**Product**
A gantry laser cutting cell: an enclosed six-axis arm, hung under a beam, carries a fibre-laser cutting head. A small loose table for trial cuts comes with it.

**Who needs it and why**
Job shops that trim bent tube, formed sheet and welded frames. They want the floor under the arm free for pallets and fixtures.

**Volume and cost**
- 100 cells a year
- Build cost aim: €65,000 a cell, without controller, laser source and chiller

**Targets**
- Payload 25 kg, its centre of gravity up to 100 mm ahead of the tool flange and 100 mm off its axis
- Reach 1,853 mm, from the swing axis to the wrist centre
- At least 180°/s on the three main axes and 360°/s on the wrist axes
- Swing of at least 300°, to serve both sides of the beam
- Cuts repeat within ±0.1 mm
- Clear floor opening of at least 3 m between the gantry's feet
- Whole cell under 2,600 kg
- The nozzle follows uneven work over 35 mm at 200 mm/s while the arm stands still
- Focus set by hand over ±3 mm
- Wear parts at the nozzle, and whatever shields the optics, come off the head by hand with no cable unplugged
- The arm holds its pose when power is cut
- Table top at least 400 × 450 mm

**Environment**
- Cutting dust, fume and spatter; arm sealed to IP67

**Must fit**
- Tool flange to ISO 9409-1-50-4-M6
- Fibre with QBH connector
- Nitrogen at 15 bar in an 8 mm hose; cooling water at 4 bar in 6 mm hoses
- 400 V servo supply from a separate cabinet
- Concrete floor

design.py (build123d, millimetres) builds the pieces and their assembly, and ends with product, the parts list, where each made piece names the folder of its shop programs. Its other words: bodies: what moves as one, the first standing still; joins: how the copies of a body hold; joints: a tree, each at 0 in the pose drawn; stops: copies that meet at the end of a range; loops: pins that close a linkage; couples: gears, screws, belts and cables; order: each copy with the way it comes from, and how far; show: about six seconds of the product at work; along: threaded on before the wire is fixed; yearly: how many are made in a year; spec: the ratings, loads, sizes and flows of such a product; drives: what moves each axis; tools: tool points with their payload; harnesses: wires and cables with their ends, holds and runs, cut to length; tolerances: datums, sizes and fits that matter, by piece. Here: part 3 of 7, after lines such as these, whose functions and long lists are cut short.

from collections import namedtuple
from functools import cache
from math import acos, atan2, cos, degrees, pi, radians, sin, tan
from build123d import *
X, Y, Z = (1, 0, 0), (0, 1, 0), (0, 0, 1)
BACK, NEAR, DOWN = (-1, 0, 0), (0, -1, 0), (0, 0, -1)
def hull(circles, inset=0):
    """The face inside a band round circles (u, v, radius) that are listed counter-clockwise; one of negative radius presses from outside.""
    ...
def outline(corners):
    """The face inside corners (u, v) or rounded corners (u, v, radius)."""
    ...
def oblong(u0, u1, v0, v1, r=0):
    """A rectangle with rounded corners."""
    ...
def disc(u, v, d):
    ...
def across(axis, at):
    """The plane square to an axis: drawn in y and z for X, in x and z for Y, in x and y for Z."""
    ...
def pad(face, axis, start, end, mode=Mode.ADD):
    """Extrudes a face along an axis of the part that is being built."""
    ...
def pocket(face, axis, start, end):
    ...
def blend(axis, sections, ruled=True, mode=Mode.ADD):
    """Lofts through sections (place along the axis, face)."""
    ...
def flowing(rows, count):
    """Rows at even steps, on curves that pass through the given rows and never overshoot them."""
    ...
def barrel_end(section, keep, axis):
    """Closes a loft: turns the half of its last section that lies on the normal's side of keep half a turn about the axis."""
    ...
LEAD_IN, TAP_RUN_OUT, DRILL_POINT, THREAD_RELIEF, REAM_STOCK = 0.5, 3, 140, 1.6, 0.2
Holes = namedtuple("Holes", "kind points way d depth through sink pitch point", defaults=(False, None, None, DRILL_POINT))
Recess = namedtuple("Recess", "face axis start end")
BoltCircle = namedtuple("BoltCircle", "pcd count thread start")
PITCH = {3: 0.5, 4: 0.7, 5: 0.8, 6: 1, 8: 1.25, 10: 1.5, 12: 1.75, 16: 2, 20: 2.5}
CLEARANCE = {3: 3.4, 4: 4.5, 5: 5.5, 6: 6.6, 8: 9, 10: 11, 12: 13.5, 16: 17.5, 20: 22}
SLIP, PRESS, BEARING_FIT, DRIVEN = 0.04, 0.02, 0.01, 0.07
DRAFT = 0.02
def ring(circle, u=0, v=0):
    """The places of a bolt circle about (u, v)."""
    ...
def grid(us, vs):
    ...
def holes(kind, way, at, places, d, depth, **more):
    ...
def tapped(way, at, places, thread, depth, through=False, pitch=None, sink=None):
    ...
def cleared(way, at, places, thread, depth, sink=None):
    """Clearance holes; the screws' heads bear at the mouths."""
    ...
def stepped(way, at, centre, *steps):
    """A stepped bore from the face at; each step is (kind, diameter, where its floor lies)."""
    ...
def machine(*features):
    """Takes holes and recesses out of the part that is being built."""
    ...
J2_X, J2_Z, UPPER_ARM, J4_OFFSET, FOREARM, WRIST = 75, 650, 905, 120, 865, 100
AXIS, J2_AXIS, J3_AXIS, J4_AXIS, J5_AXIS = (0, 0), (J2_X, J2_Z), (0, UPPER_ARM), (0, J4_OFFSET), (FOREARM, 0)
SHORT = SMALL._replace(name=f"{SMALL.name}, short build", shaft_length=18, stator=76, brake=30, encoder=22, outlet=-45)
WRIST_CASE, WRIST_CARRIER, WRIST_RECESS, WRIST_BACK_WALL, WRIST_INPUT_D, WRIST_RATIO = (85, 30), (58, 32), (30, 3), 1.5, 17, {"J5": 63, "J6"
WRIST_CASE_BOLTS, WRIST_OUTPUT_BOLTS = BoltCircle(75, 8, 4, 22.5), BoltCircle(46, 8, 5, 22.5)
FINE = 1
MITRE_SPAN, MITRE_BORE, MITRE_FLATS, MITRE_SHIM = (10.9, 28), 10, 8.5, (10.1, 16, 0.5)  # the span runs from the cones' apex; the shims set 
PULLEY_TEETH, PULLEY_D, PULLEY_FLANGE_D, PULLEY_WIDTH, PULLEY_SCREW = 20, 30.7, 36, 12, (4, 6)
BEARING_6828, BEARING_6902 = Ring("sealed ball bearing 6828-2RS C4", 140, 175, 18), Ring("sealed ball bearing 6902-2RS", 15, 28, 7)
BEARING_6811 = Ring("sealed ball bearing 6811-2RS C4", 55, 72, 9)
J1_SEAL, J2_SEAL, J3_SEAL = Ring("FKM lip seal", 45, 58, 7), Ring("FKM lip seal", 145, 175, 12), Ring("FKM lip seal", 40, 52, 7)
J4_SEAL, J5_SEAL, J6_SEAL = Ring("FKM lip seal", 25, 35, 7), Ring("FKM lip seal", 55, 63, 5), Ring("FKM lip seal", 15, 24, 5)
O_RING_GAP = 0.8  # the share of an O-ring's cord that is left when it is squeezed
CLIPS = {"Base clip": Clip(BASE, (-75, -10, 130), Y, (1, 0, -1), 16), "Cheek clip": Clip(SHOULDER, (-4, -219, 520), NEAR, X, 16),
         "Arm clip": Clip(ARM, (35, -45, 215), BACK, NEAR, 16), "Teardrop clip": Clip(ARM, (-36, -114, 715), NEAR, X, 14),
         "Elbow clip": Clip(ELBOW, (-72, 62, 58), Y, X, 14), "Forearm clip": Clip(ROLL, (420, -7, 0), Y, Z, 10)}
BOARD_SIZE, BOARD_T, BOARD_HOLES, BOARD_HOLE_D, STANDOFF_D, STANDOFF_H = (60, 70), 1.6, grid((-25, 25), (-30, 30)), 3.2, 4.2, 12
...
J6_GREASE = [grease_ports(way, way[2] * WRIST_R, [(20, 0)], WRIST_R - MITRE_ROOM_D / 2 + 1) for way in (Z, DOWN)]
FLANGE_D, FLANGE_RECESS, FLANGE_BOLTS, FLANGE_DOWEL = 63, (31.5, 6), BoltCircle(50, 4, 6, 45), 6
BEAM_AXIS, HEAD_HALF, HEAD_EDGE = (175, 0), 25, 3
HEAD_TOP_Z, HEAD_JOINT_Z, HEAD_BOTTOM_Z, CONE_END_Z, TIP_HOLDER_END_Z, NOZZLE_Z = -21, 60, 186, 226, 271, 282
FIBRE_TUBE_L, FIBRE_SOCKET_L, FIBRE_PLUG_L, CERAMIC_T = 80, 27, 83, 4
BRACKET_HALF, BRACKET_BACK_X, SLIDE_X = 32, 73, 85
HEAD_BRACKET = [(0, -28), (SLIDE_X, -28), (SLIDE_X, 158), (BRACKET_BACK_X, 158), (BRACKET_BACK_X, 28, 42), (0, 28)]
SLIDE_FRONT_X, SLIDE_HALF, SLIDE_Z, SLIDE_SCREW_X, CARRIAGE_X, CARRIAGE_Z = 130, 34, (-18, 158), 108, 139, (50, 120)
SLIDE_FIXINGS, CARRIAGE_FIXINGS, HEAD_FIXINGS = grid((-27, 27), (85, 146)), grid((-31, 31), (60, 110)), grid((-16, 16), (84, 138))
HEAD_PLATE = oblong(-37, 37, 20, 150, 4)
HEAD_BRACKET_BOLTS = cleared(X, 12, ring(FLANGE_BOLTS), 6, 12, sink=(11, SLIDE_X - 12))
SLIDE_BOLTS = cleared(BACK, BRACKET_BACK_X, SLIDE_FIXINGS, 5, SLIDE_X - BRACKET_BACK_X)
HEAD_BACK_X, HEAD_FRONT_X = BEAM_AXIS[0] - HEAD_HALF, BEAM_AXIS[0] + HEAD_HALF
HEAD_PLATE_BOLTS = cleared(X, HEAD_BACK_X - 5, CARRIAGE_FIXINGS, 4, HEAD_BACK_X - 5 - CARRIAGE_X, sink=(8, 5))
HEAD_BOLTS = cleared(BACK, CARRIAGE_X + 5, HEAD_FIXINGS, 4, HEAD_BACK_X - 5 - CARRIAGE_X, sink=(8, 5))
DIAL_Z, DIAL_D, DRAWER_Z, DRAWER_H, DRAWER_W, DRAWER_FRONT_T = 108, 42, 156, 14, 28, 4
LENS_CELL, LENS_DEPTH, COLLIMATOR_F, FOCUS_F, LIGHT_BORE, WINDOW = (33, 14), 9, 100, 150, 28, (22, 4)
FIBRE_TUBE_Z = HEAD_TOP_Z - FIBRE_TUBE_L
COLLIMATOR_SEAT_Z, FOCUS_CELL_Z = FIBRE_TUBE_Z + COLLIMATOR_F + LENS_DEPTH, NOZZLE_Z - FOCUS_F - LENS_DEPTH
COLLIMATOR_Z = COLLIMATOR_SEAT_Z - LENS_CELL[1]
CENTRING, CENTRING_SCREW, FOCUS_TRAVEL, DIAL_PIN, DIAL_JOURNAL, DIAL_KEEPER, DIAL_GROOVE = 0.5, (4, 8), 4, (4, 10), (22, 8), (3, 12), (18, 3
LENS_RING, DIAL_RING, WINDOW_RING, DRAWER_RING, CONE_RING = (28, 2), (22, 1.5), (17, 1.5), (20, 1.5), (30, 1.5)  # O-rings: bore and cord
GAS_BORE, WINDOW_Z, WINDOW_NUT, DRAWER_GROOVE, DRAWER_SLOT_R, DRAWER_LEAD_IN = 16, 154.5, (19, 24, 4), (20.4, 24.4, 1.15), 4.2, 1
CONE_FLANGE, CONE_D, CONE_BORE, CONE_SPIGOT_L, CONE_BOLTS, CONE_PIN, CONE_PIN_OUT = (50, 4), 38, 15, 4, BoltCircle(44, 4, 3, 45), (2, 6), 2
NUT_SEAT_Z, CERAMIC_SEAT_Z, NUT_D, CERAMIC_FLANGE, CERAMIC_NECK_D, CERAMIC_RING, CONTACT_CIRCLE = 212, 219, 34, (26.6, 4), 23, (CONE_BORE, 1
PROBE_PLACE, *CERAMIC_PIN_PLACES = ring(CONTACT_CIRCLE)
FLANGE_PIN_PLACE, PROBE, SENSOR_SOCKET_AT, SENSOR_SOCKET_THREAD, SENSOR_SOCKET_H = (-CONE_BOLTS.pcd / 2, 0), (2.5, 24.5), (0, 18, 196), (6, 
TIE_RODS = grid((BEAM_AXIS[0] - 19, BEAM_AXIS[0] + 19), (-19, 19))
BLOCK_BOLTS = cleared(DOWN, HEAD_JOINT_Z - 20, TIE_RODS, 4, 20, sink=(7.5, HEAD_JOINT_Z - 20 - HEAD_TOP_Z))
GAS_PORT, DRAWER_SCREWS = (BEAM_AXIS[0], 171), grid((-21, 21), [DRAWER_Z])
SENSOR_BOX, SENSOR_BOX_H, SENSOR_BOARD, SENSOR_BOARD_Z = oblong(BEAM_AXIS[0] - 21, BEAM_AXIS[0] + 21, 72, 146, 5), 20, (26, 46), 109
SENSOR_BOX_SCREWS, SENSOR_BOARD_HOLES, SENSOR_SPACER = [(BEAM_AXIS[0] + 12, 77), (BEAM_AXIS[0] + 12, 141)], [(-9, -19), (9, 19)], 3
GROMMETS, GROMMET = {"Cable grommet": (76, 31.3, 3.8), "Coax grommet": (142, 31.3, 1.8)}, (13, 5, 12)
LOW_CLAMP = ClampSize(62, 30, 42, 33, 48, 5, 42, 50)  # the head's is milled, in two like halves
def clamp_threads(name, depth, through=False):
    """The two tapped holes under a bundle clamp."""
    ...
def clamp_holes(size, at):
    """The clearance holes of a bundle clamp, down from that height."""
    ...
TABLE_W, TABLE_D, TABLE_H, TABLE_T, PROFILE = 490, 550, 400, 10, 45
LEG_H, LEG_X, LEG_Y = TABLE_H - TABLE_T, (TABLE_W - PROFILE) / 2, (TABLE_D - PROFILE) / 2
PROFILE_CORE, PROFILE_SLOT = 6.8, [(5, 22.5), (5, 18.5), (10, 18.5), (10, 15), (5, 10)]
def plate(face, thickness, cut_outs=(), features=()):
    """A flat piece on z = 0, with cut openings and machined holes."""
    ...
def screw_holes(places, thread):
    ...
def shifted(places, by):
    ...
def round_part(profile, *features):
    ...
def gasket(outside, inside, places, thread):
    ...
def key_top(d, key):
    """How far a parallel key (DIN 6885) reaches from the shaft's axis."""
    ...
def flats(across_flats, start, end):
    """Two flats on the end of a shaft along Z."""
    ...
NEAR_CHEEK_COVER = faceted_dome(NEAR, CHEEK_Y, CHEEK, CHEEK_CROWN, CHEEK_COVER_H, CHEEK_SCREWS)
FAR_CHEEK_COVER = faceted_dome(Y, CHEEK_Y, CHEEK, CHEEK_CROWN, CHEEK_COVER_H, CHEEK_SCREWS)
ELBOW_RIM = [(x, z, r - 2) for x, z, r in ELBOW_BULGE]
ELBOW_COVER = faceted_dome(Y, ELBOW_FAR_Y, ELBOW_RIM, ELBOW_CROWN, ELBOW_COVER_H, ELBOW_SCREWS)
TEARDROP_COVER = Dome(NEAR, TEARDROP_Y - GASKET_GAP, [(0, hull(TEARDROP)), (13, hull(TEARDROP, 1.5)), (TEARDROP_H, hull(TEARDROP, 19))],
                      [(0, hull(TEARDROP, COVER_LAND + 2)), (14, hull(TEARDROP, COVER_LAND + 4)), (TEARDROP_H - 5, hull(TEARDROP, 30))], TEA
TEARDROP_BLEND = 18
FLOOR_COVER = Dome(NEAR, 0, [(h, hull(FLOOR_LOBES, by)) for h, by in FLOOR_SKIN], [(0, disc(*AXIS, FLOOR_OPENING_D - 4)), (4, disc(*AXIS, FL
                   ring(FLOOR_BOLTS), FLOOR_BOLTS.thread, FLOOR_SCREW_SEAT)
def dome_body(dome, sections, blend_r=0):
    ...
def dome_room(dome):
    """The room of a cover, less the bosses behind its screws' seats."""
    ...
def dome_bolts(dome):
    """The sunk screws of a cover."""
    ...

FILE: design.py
def dome_casting(dome, bosses=None, blend_r=0):
    """A cover as it is cast, with a boss inside for each tapped hole of its crown."""
    with BuildPart() as part:
        add(dome_body(dome, dome.outside, blend_r))
        add(dome_room(dome), mode=Mode.SUBTRACT)
        for x, y, z in bosses.points if bosses else ():
            blend(Y, [(y - dome.way[1] * 3, disc(x, z, bosses.d + 14)), (y - dome.way[1] * (bosses.depth + 8), disc(x, z, bosses.d + 10))])
    return part.part


SHOULDER_CLAMP_THREADS = clamp_threads("Shoulder clamp", 12)
BALANCER_THREAD = tapped(Y, ELBOW_COVER.seat + ELBOW_COVER_H, [BALANCER_EYE], 8, 15)


def make_near_cheek_cover():
    with BuildPart() as part:
        add(dome_casting(NEAR_CHEEK_COVER))
        machine(dome_bolts(NEAR_CHEEK_COVER))
    return part.part


def make_far_cheek_cover():
    with BuildPart() as part:
        add(dome_casting(FAR_CHEEK_COVER, SHOULDER_CLAMP_THREADS))
        machine(dome_bolts(FAR_CHEEK_COVER), SHOULDER_CLAMP_THREADS)
    return part.part


def make_cheek_gasket():
    return gasket(hull(CHEEK, 1), [hull(CHEEK, COVER_LAND - 1)], CHEEK_SCREWS, 6)


def make_floor_cover():
    with BuildPart() as part:
        add(dome_casting(FLOOR_COVER, blend_r=FLOOR_EDGE))
        machine(dome_bolts(FLOOR_COVER))
    return part.part


def make_floor_gasket():
    return gasket(hull(FLOOR_LOBES), [disc(*AXIS, FLOOR_OPENING_D)], ring(FLOOR_BOLTS), 5)


def buffer_face(length, width):
    return oblong(-length / 2, length / 2, -width / 2, width / 2, 4)


def buffer_pad(length, width, t, *features):
    return plate(buffer_face(length, width), t, features=features)


def make_j2_buffer():
    return buffer_pad(*BUFFER)


def rear_buffer_profile():
    length, _, height = REAR_BUFFER
    rise = length / 2 * tan(radians(REAR_BUFFER_SLOPE))
    return outline([(-length / 2, 0), (length / 2, 0), (length / 2, height + rise, 2), (-length / 2, height - rise, 2)])


def make_j2_rear_buffer():
    with BuildPart() as part:
        pad(rear_buffer_profile(), Y, -REAR_BUFFER[1] / 2, REAR_BUFFER[1] / 2)
    return part.part


# The hollow shaft that carries the near end of the arm's root; z runs inward from its flange's seat.
# The reducer alone locates the arm: the bearing's inner ring slides on this steel shaft, warm or cold, with twice the room that the 0.45 of the chain of sizes needs.
SUPPORT_END, SUPPORT_STEP, SUPPORT_FLOAT = SUPPORT_BEARING_Y - SUPPORT_SEAT_Y, -FORK_Y - SUPPORT_SEAT_Y, 1
SUPPORT_SHOULDER = SUPPORT_END - BEARING_6828.width - SUPPORT_FLOAT
SUPPORT_SHAFT = [(SUPPORT_BORE, -SUPPORT_FLANGE[1], 4), (SUPPORT_FLANGE[0], -SUPPORT_FLANGE[1], 1), (SUPPORT_FLANGE[0], 0),
                 (SUPPORT_PILOT - 2 * SLIP, 0), (SUPPORT_PILOT - 2 * SLIP, SUPPORT_STEP, 1), (J2_SEAL.bore - 3 * SLIP, SUPPORT_STEP),
                 (J2_SEAL.bore - 3 * SLIP, SUPPORT_SHOULDER, 1), (BEARING_6828.bore - SLIP, SUPPORT_SHOULDER),
                 (BEARING_6828.bore - SLIP, SUPPORT_END + 2 * SUPPORT_FLOAT, 1), (SUPPORT_BORE, SUPPORT_END + 2 * SUPPORT_FLOAT, 2)]
SUPPORT_HOLES = cleared(DOWN, -SUPPORT_FLANGE[1], ring(SUPPORT_BOLTS), 8, SUPPORT_FLANGE[1])


def make_support_shaft():
    return round_part(SUPPORT_SHAFT, SUPPORT_HOLES)


# ---------------------------------------------------------------- Upper arm


def arm_section(row, wall=0):
    """A section of the upper arm: widest at the parting, with a long facet between its near side and its front."""
    _, back, front, near, far, crease, facet, corner = row
    back, front, near, far, crease = back + wall, front - wall, near + wall, far - wall, crease - wall
    facet, parting = max(facet + wall / 2, near + 6), ARM_PARTING_Y
    lean = lambda y: abs(y - parting) * DRAFT
    corner, soft = max(corner - wall, 3), min((front - crease) / 4 + 5, 20 - wall)
    return outline([(front, parting), (front - lean(far), far, corner), (back + lean(far), far, corner), (back, parting),
                    (back + lean(near + 6), near + 6, 7), (back + 8, near, 7), (crease, near, soft), (front - lean(facet), facet, soft)])


def arm_dish(wall=0):
    """Sinks the dish into the part that is being built."""
    floor, height, flank = DISH_D + 2 * wall * tan(radians(DISH_FLANK / 2)), DISH_H + wall, tan(radians(DISH_FLANK))
    blend(Y, [(DISH_Y - wall + h, disc(*DISH, floor + 2 * h / flank)) for h in (0, height)], mode=Mode.SUBTRACT)


@cache
def arm_outside():
    with BuildPart() as part:
        blend(Z, [(row[0], arm_section(row)) for row in flowing(ARM_ROWS, 31)], ruled=False)
        arm_dish()
        barrel_end(arm_section(ARM_ROWS[0]), Plane.YZ, Axis.Y)
        barrel_end(across(Z, UPPER_ARM) * arm_section(ARM_ROWS[-1]), Plane.YZ, Axis((0, 0, UPPER_ARM), NEAR))
        for way in (1, -1):
            blend(Y, [(way * (ARM_FACE_Y - 20), disc(*AXIS, ARM_HUB_D + 8)), (way * ARM_FACE_Y, disc(*AXIS, ARM_HUB_D))])
        blend(Y, [(TEARDROP_Y + 22, hull(TEARDROP, -1)), (TEARDROP_Y, hull(TEARDROP))])
        blend(Y, [(J3_BOSS_Y - 15, disc(*J3_AXIS, J3_BOSS_D + 8)), (J3_BOSS_Y, disc(*J3_AXIS, J3_BOSS_D))])
        blend(Y, [(STOP_LUG_Y - 30, Face(STOP_LUG.outer_wire().offset_2d(30 * DRAFT))), (STOP_LUG_Y, STOP_LUG)])
    return part.part


@cache
def arm_room():
    """The motor room in the root, the hollow shank and the cable room under the teardrop cover."""
    with BuildPart() as room:
        blend(Z, [(row[0], arm_section(row, ARM_WALL)) for row in flowing(ARM_ROWS, 31) if row[0] < ARM_ROOM_END], ruled=False)
        arm_dish(ARM_WALL)
        barrel_end(arm_section(ARM_ROWS[0], ARM_WALL), Plane.YZ, Axis.Y)
        blend(Y, [(TEARDROP_FLOOR_Y - 2, hull(TEARDROP, COVER_LAND + 1)), (TEARDROP_Y - 4, hull(TEARDROP, COVER_LAND - 1))])
        pocket(disc(*AXIS, 216), Y, J2_MOTOR_Y + 16, ARM_FACE_Y)
        pocket(disc(*AXIS, 176), Y, J2_MOTOR_Y - 3, ARM_FACE_Y)
        pocket(disc(*AXIS, 198), Y, -ARM_FACE_Y, SUPPORT_BEARING_Y + 6)
        pocket(Face(outline(BACK_COVER).outer_wire().offset_2d(3)), X, BACK_COVER_X - 10, BACK_COVER_X + BACK_LAND)
        pocket((ARM_WEB - disc(*CLIPS["Teardrop clip"].seat[::2], CLIP_WINDOW_D)).face(), Y, TEARDROP_Y + 2, TEARDROP_Y + 4 + ARM_WALL)
        for place in TEARDROP_SCREWS[3:5]:
            pocket(disc(*place, 16), Y, TEARDROP_Y, TEARDROP_Y + 20)
        x, y, z = CLIPS["Arm clip"].seat
        pocket(disc(y, z, 20), X, x - 2, 100)
    return room.part

def make_upper_arm():
    with BuildPart() as part:
        add(arm_outside())
        add(arm_room(), mode=Mode.SUBTRACT)
        machine(*ARM_FAR_SIDE, *ARM_NEAR_SIDE, J2_MOTOR_FACE, J2_MOTOR_THREADS, *ARM_BACK_SIDE)
    return part.part


def make_teardrop_cover():
    with BuildPart() as part:
        add(dome_casting(TEARDROP_COVER, blend_r=TEARDROP_BLEND))
        machine(dome_bolts(TEARDROP_COVER))
    return part.part


def make_teardrop_gasket():
    return gasket(hull(TEARDROP), [hull(TEARDROP, COVER_LAND - 1)], TEARDROP_SCREWS, 6)


def make_back_cover():
    return plate(outline(BACK_COVER), LID_T, screw_holes(BACK_SCREWS, 5))


def make_back_gasket():
    return gasket(outline(BACK_COVER), [outline(BACK_WINDOW)], BACK_SCREWS, 5)


# ---------------------------------------------------------------- Elbow


def elbow_box(inset=0):
    """The near half: its top rounds off over the J4 line."""
    with BuildPart() as body:
        dropped = lambda by: [ELBOW_BOX[0], *((x, z - by, r) for x, z, r in ELBOW_BOX[1:3]), ELBOW_BOX[3]]
        blend(Y, [(y, hull(dropped(by), inset - y * DRAFT)) for y, by in ELBOW_ROWS], ruled=False)
    return body.part


def stop_horn():
    with BuildPart() as horn:
        pad(outline(HORN), Y, *HORN_Y)
        fillet([e for e in horn.edges() if e.bounding_box().size.Y < 1], HORN_EDGE)
    return horn.part


def lug_track():
    """The room that the stop's lug sweeps, outside the boss of the J3 reducer."""
    with BuildPart() as track:
        pad(oblong(-160, 160, 20, 250), Y, LUG_TRACK_Y, ELBOW_NEAR_Y - 2)
        blend(Y, [(LUG_TRACK_Y, disc(*AXIS, LUG_TRACK_D + 2)), (ELBOW_NEAR_Y - 2, disc(*AXIS, LUG_TRACK_D))], mode=Mode.SUBTRACT)
    return track.part


@cache
def elbow_outside():
    with BuildPart() as part:
        add(elbow_box())
        blend(Y, [(ELBOW_NEAR_Y, disc(*AXIS, J3_BOSS_D - 1)), (-1, disc(*AXIS, J3_BOSS_D + 3))])
        blend(Y, [(-8, hull(ELBOW_BULGE, 5)), (-4, hull(ELBOW_BULGE, 0.5)), (0, hull(ELBOW_BULGE)), (ELBOW_FAR_Y, hull(ELBOW_RIM))])
        blend(X, [(x, eared(d, J4_EAR_WALL, J4_OFFSET)) for x, d in NOSE_ROWS], ruled=False)
        blend(X, [(row[0], hull([row[1:4], row[4:]])) for row in flowing(FAIRING_ROWS, 10)], ruled=False)
        add(lug_track(), mode=Mode.SUBTRACT)
        add(stop_horn())
    return part.part


@cache
def elbow_room():
    """The motor room, which opens to the far side and runs round the J3 reducer to the J4 line."""
    with BuildPart() as room:
        add(elbow_box(ELBOW_WALL + 1))
        pad(oblong(-150, 150, 70, 250), Y, ELBOW_NEAR_Y + 24, 0, Mode.INTERSECT)
        pad((hull(ELBOW_BOX, ELBOW_WALL + 3) & oblong(-150, 150, 70, 250)).face(), Y, -1, J3_MOTOR_Y + 4)
        pad((hull(ELBOW_BOX, ELBOW_WALL + 4) & oblong(-150, 150, -150, 90)).face(), Y, J3_SEAT_Y + 32, J3_MOTOR_Y + 4)
        pocket(disc(*J3_MOTOR, 137), Y, ELBOW_NEAR_Y, J3_MOTOR_Y + 3)
        pocket(disc(*AXIS, 246), Y, ELBOW_NEAR_Y, J3_SEAT_Y + 32)
        pocket(disc(*AXIS, 160), Y, ELBOW_NEAR_Y, J3_MOTOR_Y + 3)
        pad(hull(ELBOW_BULGE, ELBOW_WALL + 1), Y, J3_MOTOR_Y + 3, ELBOW_FAR_Y - 17)
        pad(hull(ELBOW_RIM, COVER_LAND), Y, ELBOW_FAR_Y - 18, ELBOW_FAR_Y + 4)
        pocket(oblong(-100, 100, 20, 250), X, ELBOW_FRONT_X - ELBOW_FRONT_T, ELBOW_FRONT_X)
        for window in NOSE_WINDOWS:
            pad(window, X, ELBOW_FRONT_X - ELBOW_FRONT_T - 3, ELBOW_FRONT_X + 4)
        x, y, z = CLIPS["Elbow clip"].seat
        pocket(hull([(x, z, 9), (x - 40, z, 9)]), Y, J3_SEAT_Y, y + 2)
    return room.part


def make_elbow_housing():
    with BuildPart() as part:
        add(elbow_outside())
        add(elbow_room(), mode=Mode.SUBTRACT)
        machine(*ELBOW_NEAR_SIDE, *ELBOW_FAR_SIDE, NOSE_SEAT, NOSE_THREADS, *NOSE_PORTS, NOSE_MARK, STOP_PAD_THREADS)
        blend(X, [(NOSE_END_X - LEAD_IN + by, eared(J4_HOUSING_D + 2 * by, by, J4_OFFSET)) for by in (-1, 1)], mode=Mode.SUBTRACT)
    return part.part


def make_elbow_cover():
    with BuildPart() as part:
        add(dome_casting(ELBOW_COVER, BALANCER_THREAD))
        machine(dome_bolts(ELBOW_COVER), BALANCER_THREAD)
    return part.part


def make_elbow_gasket():
    return gasket(hull(ELBOW_RIM, 1), [hull(ELBOW_RIM, COVER_LAND)], ELBOW_SCREWS, 6)


def make_j4_housing():
    return plate(J4_HOUSING, J4_SEAT, features=[*NOSE_FRONT, *NOSE_BACK, *J4_GREASE])


def make_j3_lug_buffer():
    return buffer_pad(*LUG_PAD)


def make_j3_buffer():
    return buffer_pad(*STOP_PAD, STOP_PAD_BOLTS)


# ---------------------------------------------------------------- Forearm and wrist


def forearm_section(row):
    _, near, far, high, wide, deep, r = row
    upper = [(far, high - deep - far * DRAFT, r), (far - wide, high - (far - wide) * DRAFT, r), (0, high),
             (near + wide, high + (near + wide) * DRAFT, r), (near, high - deep + near * DRAFT, r)]
    return outline(upper + [(y, -z, *r) for y, z, *r in upper[::-1]])


@cache
def forearm_outside():
    with BuildPart() as part:
        blend(X, [(row[0], forearm_section(row)) for row in flowing(FOREARM_ROWS, 46)], ruled=False)
        barrel_end(across(X, FOREARM) * forearm_section(FOREARM_ROWS[-1]), Plane.XY, Axis((FOREARM, 0, 0), Y))
    return part.part


def forearm_room(stock=0):
    """The room of the wrist motors and the gap of the fork."""
    with BuildPart() as room:
        blend(X, [(x, oblong(near, far, -high, high, r)) for x, near, far, high, r in FOREARM_ROOM])
        pad(oblong(THROAT_X + stock, FOREARM + 100, -90, 90), Y, *WRIST_GAP)
        x, y, z = CLIPS["Forearm clip"].seat
        pocket(disc(x, z, 15), Y, FOREARM_NEAR_Y, y + 2)
    return room.part


def make_forearm():
    with BuildPart() as part:
        add(forearm_outside())
        add(forearm_room(), mode=Mode.SUBTRACT)
        machine(*FOREARM_BACK, FOREARM_BACK_FACE, *FOREARM_NEAR_SIDE, *FOREARM_FAR_SIDE, THROAT_THREADS)
    return part.part


def side_cover_face(start):
    return hull([(*J5_AXIS, SIDE_COVER_R), (start + 7, SIDE_COVER_R - 6, 6), (start + 7, 6 - SIDE_COVER_R, 6)])


def side_cover_bolts(places):
    d, floor = SIDE_SCALLOP
    return cleared(Z, floor, places, 4, floor, sink=(d, SIDE_COVER_T - floor))


EQUIPMENT_HOLES = tapped(Z, SIDE_COVER_T, EQUIPMENT_THREADS, 4, 4.5)
GEAR_COVER_ROOM, BELT_COVER_ROOM = (Recess(hull([(x, 0, PULLEY_FLANGE_D / 2 + 2) for x in (motor - TAKE_UP, FOREARM)]), Z, 0, 5) for motor in MOTOR_X.values())


def side_cover_casting(start, bulge=None):
    """A cover of the forearm as it is cast; an oval may swell out of it."""
    with BuildPart() as part:
        extrude(side_cover_face(start), amount=SIDE_COVER_T, taper=degrees(DRAFT))
        fillet(part.edges().group_by(Axis.Z)[-1], SIDE_COVER_EDGE)
        if bulge:
            blend(Z, [(SIDE_COVER_T + h, hull(bulge, inset)) for h, inset in ((0, -2), (NEAR_COVER_BULGE_H, 7))])
            fillet(part.edges().group_by(Axis.Z)[-1], NEAR_COVER_BLEND)
    return part.part


def make_gear_cover():
    with BuildPart() as part:
        add(side_cover_casting(NEAR_COVER_X, NEAR_COVER_BULGE))
        machine(side_cover_bolts(NEAR_SCREWS), EQUIPMENT_HOLES, GEAR_COVER_ROOM)
    return part.part


def make_belt_cover():
    with BuildPart() as part:
        add(side_cover_casting(FAR_COVER_X))
        machine(side_cover_bolts(FAR_SCREWS), BELT_COVER_ROOM)
    return part.part


def make_gear_cover_gasket():
    return gasket(side_cover_face(NEAR_COVER_X), [J5_BELT_ROOM[0].face], NEAR_SCREWS, 4)


def make_belt_cover_gasket():
    return gasket(side_cover_face(FAR_COVER_X), [J6_BELT_ROOM[0].face, HAND_HOLE.face], FAR_SCREWS, 4)


def make_throat_plate():
    with BuildPart() as part:
        pad(THROAT_PLATE, X, THROAT_X, THROAT_X + THROAT_T)
        machine(THROAT_BOLTS)
    return part.part


def make_throat_seal():
    """A bead of sealant round the throat plate; it fills the joints to both cheeks."""
    return plate(oblong(*WRIST_GAP, -THROAT_HALF - THROAT_JOINT, THROAT_HALF + THROAT_JOINT), THROAT_T, [THROAT_PLATE])


WRIST_OUTLINE = (hull([(*AXIS, WRIST_R), (WRIST_FRONT_X, 0, WRIST_R)]) & oblong(-WRIST_R - 1, WRIST_SHOULDER_X, -WRIST_R - 1, WRIST_R + 1)).face()


def make_wrist_body():
    with BuildPart() as part:
        pad(WRIST_OUTLINE, Y, *WRIST_SIDES)
        pad(disc(*AXIS, WRIST_NOSE_D), X, WRIST_SHOULDER_X, WRIST_FRONT_X)
        chamfer(part.edges().group_by(Axis.X)[-1], WRIST_NOSE_EDGE)
        machine(*WRIST_FRONT, *WRIST_NEAR_SIDE, *WRIST_FAR_SIDE, *J6_GREASE)
    return part.part


MOTOR_PLATE_HOLES = [holes("seat", DOWN, 0, [AXIS], SHORT.pilot, MOTOR_PLATE_T + 0.5), tapped(DOWN, 0, ring(SHORT.bolts), 5, MOTOR_PLATE_T, through=True)]


def make_motor_plate():
    half = BELT_ROOM_R - 0.2
    slots = [Pos(*p) * SlotCenterToCenter(2 * TAKE_UP, CLEARANCE[5]).face() for p in MOTOR_PLATE_SCREWS]
    return plate(oblong(*MOTOR_PLATE, -half, half, 9), MOTOR_PLATE_T, slots, MOTOR_PLATE_HOLES)


# Hub, trunnion and cross shaft lie on the J5 axis; z of these pieces is y of the forearm.
OUTPUT_SPIGOT = (WRIST_RECESS[0] - PRESS, WRIST_RECESS[1] - 0.5)
HUB_FACE_Y, J5_OUTPUT_Y = HUB_SEAT_Y - HUB_FLANGE[1], J5_SEAT_Y - WRIST_CARRIER[1]
J5_HUB = [(WRIST_INPUT_D + 3, HUB_FACE_Y), (HUB_FLANGE[0], HUB_FACE_Y, LEAD_IN), (HUB_FLANGE[0], HUB_SEAT_Y), (WRIST_CARRIER[0] - PRESS, HUB_SEAT_Y),
          (WRIST_CARRIER[0] - PRESS, J5_OUTPUT_Y, LEAD_IN), (OUTPUT_SPIGOT[0], J5_OUTPUT_Y), (OUTPUT_SPIGOT[0], J5_OUTPUT_Y + OUTPUT_SPIGOT[1], LEAD_IN),
          (WRIST_INPUT_D + 3, J5_OUTPUT_Y + OUTPUT_SPIGOT[1])]
HUB_HOLES, HUB_OUTPUT_HOLES = (cleared(DOWN, HUB_FACE_Y + 5, ring(circle), 5, end - HUB_FACE_Y - 5, sink=(9, 5))
                               for circle, end in ((HUB_BOLTS, HUB_SEAT_Y), (WRIST_OUTPUT_BOLTS, J5_OUTPUT_Y)))
TRUNNION_D, TRUNNION_END_Y = BEARING_6811.bore - PRESS, BELT_ROOM_Y["J6"]
BELT_END_BEARING_Y = TRUNNION_END_Y - BEARING_6902.width
J5_SEAL_Y, J6_SEAL_Y = FAR_BEARING_Y - 0.5 - J5_SEAL.width, BELT_END_BEARING_Y - 1 - J6_SEAL.width
TRUNNION = [(BEARING_6902.outside, CROSS_BEARING_Y, LEAD_IN), (CROSS_SLEEVE_D - PRESS, CROSS_BEARING_Y, LEAD_IN), (CROSS_SLEEVE_D - PRESS, FAR_TRUNNION_Y),
            (TRUNNION_D, FAR_TRUNNION_Y, 1), (TRUNNION_D, TRUNNION_END_Y, LEAD_IN), (BEARING_6902.outside, TRUNNION_END_Y, LEAD_IN), (BEARING_6902.outside, BELT_END_BEARING_Y),
            (J6_SEAL.outside, BELT_END_BEARING_Y, LEAD_IN), (J6_SEAL.outside, J6_SEAL_Y), (21, J6_SEAL_Y), (21, CROSS_BEARING_Y + BEARING_6902.width + 2),
            (24, CROSS_BEARING_Y + BEARING_6902.width), (BEARING_6902.outside, CROSS_BEARING_Y + BEARING_6902.width)]
TRUNNION_HOLES = cleared(Z, TRUNNION_END_Y - 4.5, ring(TRUNNION_BOLTS), 4, TRUNNION_END_Y - 4.5 - FAR_TRUNNION_Y, sink=(7.5, 4.5))
CROSS_SHAFT_D, MITRE_COLLAR, PULLEY_Y = BEARING_6902.bore + BEARING_FIT, MITRE_SPAN[1] + MITRE_SHIM[2], MOTOR_Y["J6"] + PULLEY_Z
# The seat of the mitre gear is ground with that of the bearings: its press fit alone holds the gear when the spiral teeth draw it into mesh.
CROSS_SHAFT = [(0, MITRE_SPAN[0]), (MITRE_BORE + PRESS, MITRE_SPAN[0], LEAD_IN), (MITRE_BORE + PRESS, MITRE_COLLAR), (18, MITRE_COLLAR), (18, CROSS_BEARING_Y),
               (CROSS_SHAFT_D, CROSS_BEARING_Y), (CROSS_SHAFT_D, PULLEY_Y, 0.2), (SHORT.shaft - BEARING_FIT, PULLEY_Y),
               (SHORT.shaft - BEARING_FIT, PULLEY_Y + PULLEY_WIDTH, 0.3), (0, PULLEY_Y + PULLEY_WIDTH)]
MITRE_SEAT_FLATS = flats(MITRE_FLATS, *MITRE_SPAN)
KEY_TOP = key_top(SHORT.shaft, SHORT.key)
KEY_FACE = (Pos(0, PULLEY_WIDTH / 2) * SlotOverall(8, SHORT.key, rotation=90)).face()
PULLEY_KEY_SEAT = Recess(KEY_FACE, X, SHORT.shaft / 2, KEY_TOP - SHORT.key)
KEY_SEAT = PULLEY_KEY_SEAT._replace(face=Pos(0, PULLEY_Y) * KEY_FACE)
# The pulley shaft of J5 goes through the hub into the reducer once the wrist is in its fork; its z runs from the pulley's seat.
J5_INPUT_END, J5_PULLEY_SEAT, PULLEY_STUB = WRIST_CARRIER[1] - WRIST_RECESS[1], J5_SEAT_Y - MOTOR_Y["J5"] + PULLEY_Z, 17
PULLEY_COLLAR = J5_INPUT_END - J5_PULLEY_SEAT
PULLEY_SHAFT = [(0, PULLEY_COLLAR - PULLEY_STUB), (MITRE_BORE + PRESS, PULLEY_COLLAR - PULLEY_STUB, LEAD_IN), (MITRE_BORE + PRESS, PULLEY_COLLAR), (16, PULLEY_COLLAR, LEAD_IN), (16, 0),
                (SHORT.shaft - BEARING_FIT, 0), (SHORT.shaft - BEARING_FIT, PULLEY_WIDTH, 0.3), (0, PULLEY_WIDTH)]
PULLEY_SHAFT_FLATS = flats(MITRE_FLATS, PULLEY_COLLAR - PULLEY_STUB, PULLEY_COLLAR)


def make_j5_hub():
    return round_part(J5_HUB, HUB_HOLES, HUB_OUTPUT_HOLES)


def make_bearing_retainer():
    bore, d, t = RETAINER
    return plate(disc(*AXIS, d), t, [disc(*AXIS, bore), *screw_holes(ring(RETAINER_BOLTS), RETAINER_BOLTS.thread)])


def make_hollow_trunnion():
    return round_part(TRUNNION, TRUNNION_HOLES)


def make_cross_shaft():
    return round_part(CROSS_SHAFT, KEY_SEAT, *MITRE_SEAT_FLATS)


def make_pulley_shaft():
    return round_part(PULLEY_SHAFT, PULLEY_KEY_SEAT, *PULLEY_SHAFT_FLATS)


# z of the flange is x of the wrist body.
J6_OUTPUT_X = J6_SEAT_X + WRIST_CARRIER[1]
FLANGE_T, FLANGE_BACK_X = WRIST - J6_OUTPUT_X, J6_OUTPUT_X - OUTPUT_SPIGOT[1]
TOOL_FLANGE = [(0, FLANGE_BACK_X), (OUTPUT_SPIGOT[0], FLANGE_BACK_X, LEAD_IN), (OUTPUT_SPIGOT[0], J6_OUTPUT_X), (FLANGE_D, J6_OUTPUT_X, LEAD_IN), (FLANGE_D, WRIST, LEAD_IN),
               (FLANGE_RECESS[0], WRIST, LEAD_IN), (FLANGE_RECESS[0], WRIST - FLANGE_RECESS[1]), (20, WRIST - FLANGE_RECESS[1]), (20, WRIST - 8), (0, WRIST - 8)]
DOWEL_PLACE = [(FLANGE_BOLTS.pcd / 2, 0)]
FLANGE_HOLES = cleared(Z, WRIST - 8, ring(WRIST_OUTPUT_BOLTS), 5, FLANGE_T - 8, sink=(9, 8))
FLANGE_FACE = [tapped(Z, WRIST, ring(FLANGE_BOLTS), 6, FLANGE_T, through=True), holes("ream", Z, WRIST, DOWEL_PLACE, FLANGE_DOWEL, 8), FLANGE_HOLES]


def make_tool_flange():
    return round_part(TOOL_FLANGE, *FLANGE_FACE)


# ---------------------------------------------------------------- Cutting head

BRACKET_SPIGOT = (FLANGE_RECESS[0] - 2 * SLIP, 4)
BRACKET_DOWEL = holes("ream", BACK, 0, DOWEL_PLACE, FLANGE_DOWEL, 10)
HEAD_CLAMP_THREADS = clamp_threads("Head clamp", 10)
BRACKET_POCKETS = [Recess(oblong(18, 70, -8, 8, 7), Y, way * BRACKET_HALF, way * (BRACKET_HALF - 12)) for way in (-1, 1)]


def make_head_bracket():
    with BuildPart() as part:
        pad(outline(HEAD_BRACKET), Y, -BRACKET_HALF, BRACKET_HALF)
        pad(disc(*AXIS, BRACKET_SPIGOT[0]), X, 0, -BRACKET_SPIGOT[1])
        chamfer(part.edges().group_by(Axis.X)[0], LEAD_IN)
        machine(HEAD_BRACKET_BOLTS, SLIDE_BOLTS, BRACKET_DOWEL, HEAD_CLAMP_THREADS, *BRACKET_POCKETS)
    return part.part


HEAD_CLAMP_FACE = (oblong(-LOW_CLAMP.length / 2, LOW_CLAMP.length / 2, 0, LOW_CLAMP.height / 2, 1) - disc(0, LOW_CLAMP.height / 2, LOW_CLAMP.bore)).face()
HEAD_CLAMP_HOLES = clamp_holes(LOW_CLAMP, LOW_CLAMP.height / 2)


def make_head_clamp():
    with BuildPart() as part:
        pad(HEAD_CLAMP_FACE, Y, -LOW_CLAMP.width / 2, LOW_CLAMP.width / 2)
        machine(HEAD_CLAMP_HOLES)
    return part.part

def make_head_plate():
    with BuildPart() as part:
        pad(HEAD_PLATE, X, CARRIAGE_X, HEAD_BACK_X)
        machine(HEAD_PLATE_BOLTS, HEAD_BOLTS)
    return part.part


HEAD_SECTION = oblong(HEAD_BACK_X, HEAD_FRONT_X, -HEAD_HALF, HEAD_HALF, HEAD_EDGE)
TUBE_THREAD, SOCKET_THREAD, CELL_THREAD, NUT_THREAD, CERAMIC_THREAD, NOZZLE_THREAD, GAS_THREAD, TUBE_PITCH = 36, 20, 30, 28, 16, 8, 8, 1.5
COLLIMATOR_TOP = [tapped(DOWN, HEAD_TOP_Z, [BEAM_AXIS], TUBE_THREAD, 12, pitch=TUBE_PITCH),
                  *stepped(DOWN, HEAD_TOP_Z, BEAM_AXIS, ("room", LENS_CELL[0] + 2 * CENTRING, COLLIMATOR_SEAT_Z), ("room", LIGHT_BORE, 25)), BLOCK_BOLTS]
BLOCK_SPIGOT, BLOCK_SPIGOT_Z = disc(*BEAM_AXIS, LENS_CELL[0] - SLIP), HEAD_JOINT_Z + 3
COLLIMATOR_BOTTOM = stepped(Z, BLOCK_SPIGOT_Z, BEAM_AXIS, ("room", LIGHT_BORE, 24))
CENTRING_THREADS = [Holes("tap", [tuple(Vector(*BEAM_AXIS, COLLIMATOR_SEAT_Z - LENS_CELL[1] / 2) + Vector(way) * HEAD_HALF)], way, CENTRING_SCREW[0], 9, True, pitch=PITCH[CENTRING_SCREW[0]])
                    for way in (X, Y, BACK, NEAR)]
WATER_X, WATER_THREAD, WATER_PLUG_L = BEAM_AXIS[0] - 8, 5, 5
WATER_WAY = holes("drill", Z, HEAD_JOINT_Z, [(WATER_X, -19)], 4, 40)
WATER_PORTS = tapped(NEAR, -HEAD_HALF, grid([WATER_X], (22, 40)), WATER_THREAD, 4.5)
FOCUS_FLOOR_Z, CONE_RING_H = FOCUS_CELL_Z + LENS_CELL[1] + FOCUS_TRAVEL + 0.2, O_RING_GAP * CONE_RING[1]
FOCUS_TOP = [*stepped(DOWN, HEAD_JOINT_Z, BEAM_AXIS, ("seat", LENS_CELL[0], FOCUS_FLOOR_Z)), tapped(DOWN, HEAD_JOINT_Z, TIE_RODS, 4, 12)]
FOCUS_BOTTOM = [*stepped(Z, HEAD_BOTTOM_Z, BEAM_AXIS, ("room", CONE_RING[0] + 2.5 * CONE_RING[1], HEAD_BOTTOM_Z - CONE_RING_H), ("room", CONE_RING[0], HEAD_BOTTOM_Z - CONE_SPIGOT_L - 0.5)),
                tapped(Z, HEAD_BOTTOM_Z, ring(CONE_BOLTS, *BEAM_AXIS), CONE_BOLTS.thread, 7.5), holes("drill", Z, HEAD_BOTTOM_Z, shifted([FLANGE_PIN_PLACE], BEAM_AXIS), CONE_PIN[0] + 0.2, CONE_PIN_OUT + 1),
                holes("drill", Z, HEAD_BOTTOM_Z, [BEAM_AXIS], GAS_BORE + 2, HEAD_BOTTOM_Z - FOCUS_FLOOR_Z, through=True)]
DIAL_DOT = (1.5, 0.4)


def drawer_slot(grown=0):
    half_w, half_h = DRAWER_W / 2 + DRAWER_SLOT_R + grown, DRAWER_H / 2 + grown
    return oblong(-half_w, half_w, DRAWER_Z - half_h, DRAWER_Z + half_h, DRAWER_SLOT_R + grown)


FOCUS_FRONT = [Recess(drawer_slot(), X, HEAD_FRONT_X, BEAM_AXIS[0] - 15),
               *stepped(X, HEAD_FRONT_X, (0, DIAL_Z), ("room", DIAL_RING[0] + 2 * O_RING_GAP * DIAL_RING[1], HEAD_FRONT_X - 2), ("room", DIAL_JOURNAL[0], HEAD_FRONT_X - 13)),
               tapped(X, HEAD_FRONT_X, DRAWER_SCREWS, 3, 7), holes("drill", X, HEAD_FRONT_X, [(0, DIAL_Z - DIAL_D / 2 - 3)], *DIAL_DOT)]
DIAL_KEEPER_THREAD = tapped(NEAR, -HEAD_HALF, [(HEAD_FRONT_X - DIAL_GROOVE[2], DIAL_Z)], DIAL_KEEPER[0], 15, through=True)
FOCUS_BACK = tapped(BACK, HEAD_BACK_X, HEAD_FIXINGS, 4, 7.5)
GAS_INLET = tapped(NEAR, -HEAD_HALF, [GAS_PORT], GAS_THREAD, 18, through=True, pitch=FINE)
SENSOR_BOARD_PLACES = [(BEAM_AXIS[0] + u, SENSOR_BOARD_Z - v) for u, v in SENSOR_BOARD_HOLES]
SENSOR_THREADS = tapped(Y, HEAD_HALF, SENSOR_BOX_SCREWS + SENSOR_BOARD_PLACES, 3, 6.5)


def make_collimator_block():
    with BuildPart() as part:
        pad(HEAD_SECTION, Z, HEAD_TOP_Z, HEAD_JOINT_Z)
        pad(BLOCK_SPIGOT, Z, HEAD_JOINT_Z, BLOCK_SPIGOT_Z)
        machine(*COLLIMATOR_TOP, *COLLIMATOR_BOTTOM, WATER_WAY, WATER_PORTS, *CENTRING_THREADS)
    return part.part


def make_focus_block():
    with BuildPart() as part:
        pad(HEAD_SECTION, Z, HEAD_JOINT_Z, HEAD_BOTTOM_Z)
        machine(*FOCUS_TOP, *FOCUS_BOTTOM, *FOCUS_FRONT, FOCUS_BACK, GAS_INLET, DIAL_KEEPER_THREAD, SENSOR_THREADS)
        blend(X, [(HEAD_FRONT_X - DRAWER_LEAD_IN, drawer_slot()), (HEAD_FRONT_X, drawer_slot(DRAWER_LEAD_IN))], mode=Mode.SUBTRACT)
    return part.part


def threaded_spigot(d, face, end):
    """Profile points of a fine thread from its end to the shoulder at face, with a relief."""
    way = 1 if face > end else -1
    return [(d, end, 0.7), (d, face - 2 * way), (d - THREAD_RELIEF, face - 2 * way), (d - THREAD_RELIEF, face)]


def groove(d, floor, width, z):
    """Profile points of a groove in a round of diameter d."""
    return [(d, z - width / 2), (floor, z - width / 2), (floor, z + width / 2), (d, z + width / 2)]


# Turned pieces of the head lie on the beam's axis, at the head's own z.
FIBRE_TUBE_END = COLLIMATOR_Z - O_RING_GAP * LENS_RING[1]
FIBRE_COLLAR_D = 45
SPANNER_HOLES = [Holes("drill", [(u * FIBRE_COLLAR_D / 2, v * FIBRE_COLLAR_D / 2, FIBRE_TUBE_Z + 20)], (u, v, 0), 6, 5, point=118) for u, v in ring(BoltCircle(2, 2, 0, -60))]
FIBRE_TUBE = [(SOCKET_THREAD, FIBRE_TUBE_Z), (FIBRE_COLLAR_D, FIBRE_TUBE_Z, 5), (FIBRE_COLLAR_D, FIBRE_TUBE_Z + 40, 1), (40, FIBRE_TUBE_Z + 40), (40, HEAD_TOP_Z),
              *threaded_spigot(TUBE_THREAD, HEAD_TOP_Z, HEAD_TOP_Z + 10)[::-1], (32, HEAD_TOP_Z + 10), (32, FIBRE_TUBE_END), (LIGHT_BORE, FIBRE_TUBE_END),
              (LIGHT_BORE, FIBRE_TUBE_Z + 30), (SOCKET_THREAD - FINE, FIBRE_TUBE_Z + 30), (SOCKET_THREAD - FINE, FIBRE_TUBE_Z + 10), (SOCKET_THREAD, FIBRE_TUBE_Z + 10)]
LENS_CARRIER_D, CARRIER_GROOVE_D, CELL_THREAD_END = LENS_CELL[0] - 0.06, 26, FOCUS_CELL_Z + 7
LENS_CARRIER = [(22, DIAL_Z - 14), (LENS_CARRIER_D, DIAL_Z - 14, LEAD_IN), *groove(LENS_CARRIER_D, CARRIER_GROOVE_D, DIAL_PIN[0] + 0.1, DIAL_Z), (LENS_CARRIER_D, FOCUS_CELL_Z),
                *threaded_spigot(CELL_THREAD, FOCUS_CELL_Z, CELL_THREAD_END)[::-1], (22, CELL_THREAD_END)]
CONE_TOP_Z, CONE_FLANGE_Z, NUT_LIP_Z = HEAD_BOTTOM_Z - CONE_SPIGOT_L, HEAD_BOTTOM_Z + CONE_FLANGE[1], CERAMIC_SEAT_Z + CERAMIC_FLANGE[1]
CERAMIC_GROOVE_D, CERAMIC_GROOVE_Z = CONE_BORE + 2.5 * CERAMIC_RING[1], CERAMIC_SEAT_Z - O_RING_GAP * CERAMIC_RING[1]
GAS_CONE = [(CONE_BORE, CONE_TOP_Z), (CONE_RING[0] - SLIP, CONE_TOP_Z, LEAD_IN), (CONE_RING[0] - SLIP, HEAD_BOTTOM_Z), (CONE_FLANGE[0], HEAD_BOTTOM_Z), (CONE_FLANGE[0], CONE_FLANGE_Z),
            (CONE_D, CONE_FLANGE_Z), (CONE_D, CONE_FLANGE_Z + 12), (NUT_D, NUT_SEAT_Z), *threaded_spigot(NUT_THREAD, NUT_SEAT_Z, CERAMIC_SEAT_Z)[::-1],
            (CERAMIC_GROOVE_D, CERAMIC_SEAT_Z), (CERAMIC_GROOVE_D, CERAMIC_GROOVE_Z), (CONE_BORE, CERAMIC_GROOVE_Z)]
CONE_HOLES = cleared(Z, CONE_FLANGE_Z, ring(CONE_BOLTS), CONE_BOLTS.thread, CONE_FLANGE[1])
FLANGE_PIN_HOLE = holes("ream", DOWN, HEAD_BOTTOM_Z, [FLANGE_PIN_PLACE], CONE_PIN[0], CONE_FLANGE[1], through=True)
CONE_SEAT_HOLES = [holes("ream", Z, CERAMIC_SEAT_Z, CERAMIC_PIN_PLACES, CONE_PIN[0], CONE_PIN[1] - CONE_PIN_OUT), holes("drill", Z, CERAMIC_SEAT_Z, [PROBE_PLACE], *PROBE)]
SENSOR_SOCKET_HOLE = Holes("tap", [SENSOR_SOCKET_AT], Y, SENSOR_SOCKET_THREAD[0], SENSOR_SOCKET_THREAD[2] + 1.2, sink=(10, 1.5), pitch=SENSOR_SOCKET_THREAD[1])
CERAMIC_NUT = [(NUT_THREAD, NUT_SEAT_Z + 0.5), (NUT_D, NUT_SEAT_Z + 0.5, 0.3), (NUT_D, CERAMIC_SEAT_Z), (30, CONE_END_Z, 1), (CERAMIC_NECK_D + 0.4, CONE_END_Z),
               (CERAMIC_NECK_D + 0.4, NUT_LIP_Z), (NUT_THREAD - FINE, NUT_LIP_Z), (NUT_THREAD - FINE, CERAMIC_SEAT_Z + 1.5), (NUT_THREAD, CERAMIC_SEAT_Z + 1.5)]
TIP_HOLDER_Z = CONE_END_Z + CERAMIC_T
TIP_HOLDER = [(CERAMIC_THREAD, TIP_HOLDER_Z), (23, TIP_HOLDER_Z, LEAD_IN), (23, TIP_HOLDER_Z + 8), (14, TIP_HOLDER_END_Z, LEAD_IN), (NOZZLE_THREAD, TIP_HOLDER_END_Z),
              (NOZZLE_THREAD, TIP_HOLDER_END_Z - 7), (NOZZLE_THREAD - FINE, TIP_HOLDER_END_Z - 7), (NOZZLE_THREAD - FINE, TIP_HOLDER_Z + 11),
              (CERAMIC_THREAD - FINE, TIP_HOLDER_Z + 11), (CERAMIC_THREAD - FINE, TIP_HOLDER_Z + 7), (CERAMIC_THREAD, TIP_HOLDER_Z + 7)]
NOZZLE_BORE = 1.5
NOZZLE = [(4, TIP_HOLDER_END_Z - 6), *threaded_spigot(NOZZLE_THREAD, TIP_HOLDER_END_Z, TIP_HOLDER_END_Z - 6), (11, TIP_HOLDER_END_Z), (11, TIP_HOLDER_END_Z + 3),
          (5, TIP_HOLDER_END_Z + 6), (3, NOZZLE_Z), (NOZZLE_BORE, NOZZLE_Z), (NOZZLE_BORE, TIP_HOLDER_END_Z + 3), (4, TIP_HOLDER_END_Z + 3)]
# The dial's z runs outward from the head's front; it has a dot for each millimetre of focus.
DIAL_SHAFT_D, DIAL_T, DIAL_PIN_OUT = DIAL_JOURNAL[0] - 0.06, 5, 3.5
FOCUS_DIAL = [(0, -DIAL_JOURNAL[1]), (DIAL_SHAFT_D, -DIAL_JOURNAL[1], LEAD_IN), *groove(DIAL_SHAFT_D, *DIAL_GROOVE[:2], -DIAL_GROOVE[2]), (DIAL_SHAFT_D, 0),
              (DIAL_D, 0), (DIAL_D, DIAL_T, 1.5), (0, DIAL_T)]
DIAL_PIN_HOLE = holes("ream", DOWN, -DIAL_JOURNAL[1], [(FOCUS_TRAVEL, 0)], DIAL_PIN[0] - PRESS, DIAL_PIN[1] - DIAL_PIN_OUT)
DIAL_DISH = holes("room", Z, DIAL_T, [AXIS], 24, 1)
DIAL_DOTS = holes("drill", Z, DIAL_T, [(16 * k / FOCUS_TRAVEL, -16 * sin(acos(k / FOCUS_TRAVEL))) for k in range(-FOCUS_TRAVEL, FOCUS_TRAVEL + 1)], *DIAL_DOT)


def make_fibre_tube():
    return round_part(FIBRE_TUBE, *SPANNER_HOLES)


def make_lens_carrier():
    return round_part(LENS_CARRIER)


def make_gas_cone():
    return round_part(GAS_CONE, CONE_HOLES, FLANGE_PIN_HOLE, *CONE_SEAT_HOLES, SENSOR_SOCKET_HOLE)


def make_ceramic_nut():
    """Its rim is knurled."""
    return round_part(CERAMIC_NUT)


def make_tip_holder():
    return round_part(TIP_HOLDER)


def make_nozzle():
    return round_part(NOZZLE)


def make_focus_dial():
    return round_part(FOCUS_DIAL, DIAL_PIN_HOLE, DIAL_DISH, DIAL_DOTS)


DRAWER_SPAN = (DRAWER_Z - DRAWER_H / 2 + 0.05, DRAWER_Z + DRAWER_H / 2 - 0.05)
DRAWER_HALF = [(HEAD_FRONT_X + DRAWER_FRONT_T, HEAD_HALF, 1), (HEAD_FRONT_X, HEAD_HALF), (HEAD_FRONT_X, DRAWER_W / 2, 2.2), (BEAM_AXIS[0] - DRAWER_W / 2, DRAWER_W / 2, 3)]
DRAWER_OUTLINE = outline(DRAWER_HALF + [(x, -y, *r) for x, y, *r in DRAWER_HALF[::-1]])
LEDGE_Z, WINDOW_RING_H = WINDOW_Z + WINDOW[1], O_RING_GAP * WINDOW_RING[1]
DRAWER_BORE = stepped(DOWN, DRAWER_SPAN[0], BEAM_AXIS, ("room", WINDOW_NUT[1] - FINE, LEDGE_Z - 1), ("room", WINDOW[0], LEDGE_Z),
                      ("room", WINDOW_RING[0] + 2 * WINDOW_RING[1], LEDGE_Z + WINDOW_RING_H), ("room", GAS_BORE, DRAWER_SPAN[1] + 1))
DRAWER_THREAD = tapped(DOWN, DRAWER_SPAN[0], [BEAM_AXIS], WINDOW_NUT[1], 7, through=True, pitch=FINE)
DRAWER_SEAL_GROOVE = Recess((disc(*BEAM_AXIS, DRAWER_GROOVE[1]) - disc(*BEAM_AXIS, DRAWER_GROOVE[0])).face(), Z, DRAWER_SPAN[1], DRAWER_SPAN[1] - DRAWER_GROOVE[2])
DRAWER_BOLTS = cleared(X, HEAD_FRONT_X + DRAWER_FRONT_T, DRAWER_SCREWS, 3, DRAWER_FRONT_T)


def make_window_drawer():
    with BuildPart() as part:
        pad(DRAWER_OUTLINE, Z, *DRAWER_SPAN)
        machine(*DRAWER_BORE, DRAWER_THREAD, DRAWER_SEAL_GROOVE, DRAWER_BOLTS)
    return part.part


SENSOR_ROOM = Recess(oblong(BEAM_AXIS[0] - 18, BEAM_AXIS[0] + 18, 82, 136, 4.5), Y, HEAD_HALF, HEAD_HALF + SENSOR_BOX_H - 2)
SENSOR_NOTCH = Recess(oblong(BEAM_AXIS[0] - 4, BEAM_AXIS[0] + 4, 64, 154, 3.5), Y, HEAD_HALF, HEAD_HALF + GROMMET[2])
GROMMET_FACE = oblong(-GROMMET[0] / 2, GROMMET[0] / 2, -GROMMET[1] / 2, GROMMET[1] / 2, 2.2)
GROMMET_SEATS = [Recess(Pos(BEAM_AXIS[0], z) * GROMMET_FACE, Y, HEAD_HALF, HEAD_HALF + GROMMET[2]) for z, _, _ in GROMMETS.values()]
SENSOR_BOX_BOLTS = cleared(Y, HEAD_HALF + SENSOR_BOX_H, SENSOR_BOX_SCREWS, 3, SENSOR_BOX_H)


def make_sensor_box():
    with BuildPart() as part:
        pad(SENSOR_BOX, Y, HEAD_HALF, HEAD_HALF + SENSOR_BOX_H)
        machine(SENSOR_ROOM, SENSOR_NOTCH, *GROMMET_SEATS, SENSOR_BOX_BOLTS)
    return part.part


def grommet(name):
    """It stands 0.3 higher than its seat, so that the box squeezes it round the cable."""
    z, y, d = GROMMETS[name]
    with BuildPart() as part:
        pad(Pos(0, z) * GROMMET_FACE, Y, HEAD_HALF, HEAD_HALF + GROMMET[2] + 0.3)
        pocket(disc(0, y, d), Z, z - GROMMET[1], z + GROMMET[1])
    return part.part


def make_gap_sensor_board():
    w, h = SENSOR_BOARD
    return plate(oblong(-w / 2, w / 2, -h / 2, h / 2), BOARD_T, [disc(*p, BOARD_HOLE_D) for p in SENSOR_BOARD_HOLES])


# ---------------------------------------------------------------- Table


def profile_section(cells):
    """A slotted aluminium profile of the 45 series, one cell wide and cells high; each cell has a core hole for M8."""
    slot = outline([(u, v + (v == PROFILE / 2)) for u, v in PROFILE_SLOT + [(-u, v) for u, v in PROFILE_SLOT[::-1]]])
    with BuildSketch() as section:
        add(oblong(-PROFILE / 2, PROFILE / 2, PROFILE / 2 - cells * PROFILE, PROFILE / 2, 3))
        for cell in range(cells):
            turns = [90, 270] + [0] * (cell == 0) + [180] * (cell == cells - 1)
            add([Pos(0, -cell * PROFILE) * Rot(0, 0, turn) * slot for turn in turns] + [disc(0, -cell * PROFILE, PROFILE_CORE)], mode=Mode.SUBTRACT)
            if cell:
                add(oblong(-18.5, 18.5, 14 - cell * PROFILE, 31 - cell * PROFILE, 3), mode=Mode.SUBTRACT)
    return section.sketch.face()


def profile_bar(cells, length, features):
    with BuildPart() as part:
        pad(profile_section(cells), Z, 0, length)
        machine(*features)
    return part.part


SLOT_FLOOR, RAIL_Z = PROFILE_SLOT[-1][1], LEG_H - PROFILE / 2
END_RAIL_L, SIDE_RAIL_L = TABLE_W - 2 * PROFILE, TABLE_D - 2 * PROFILE
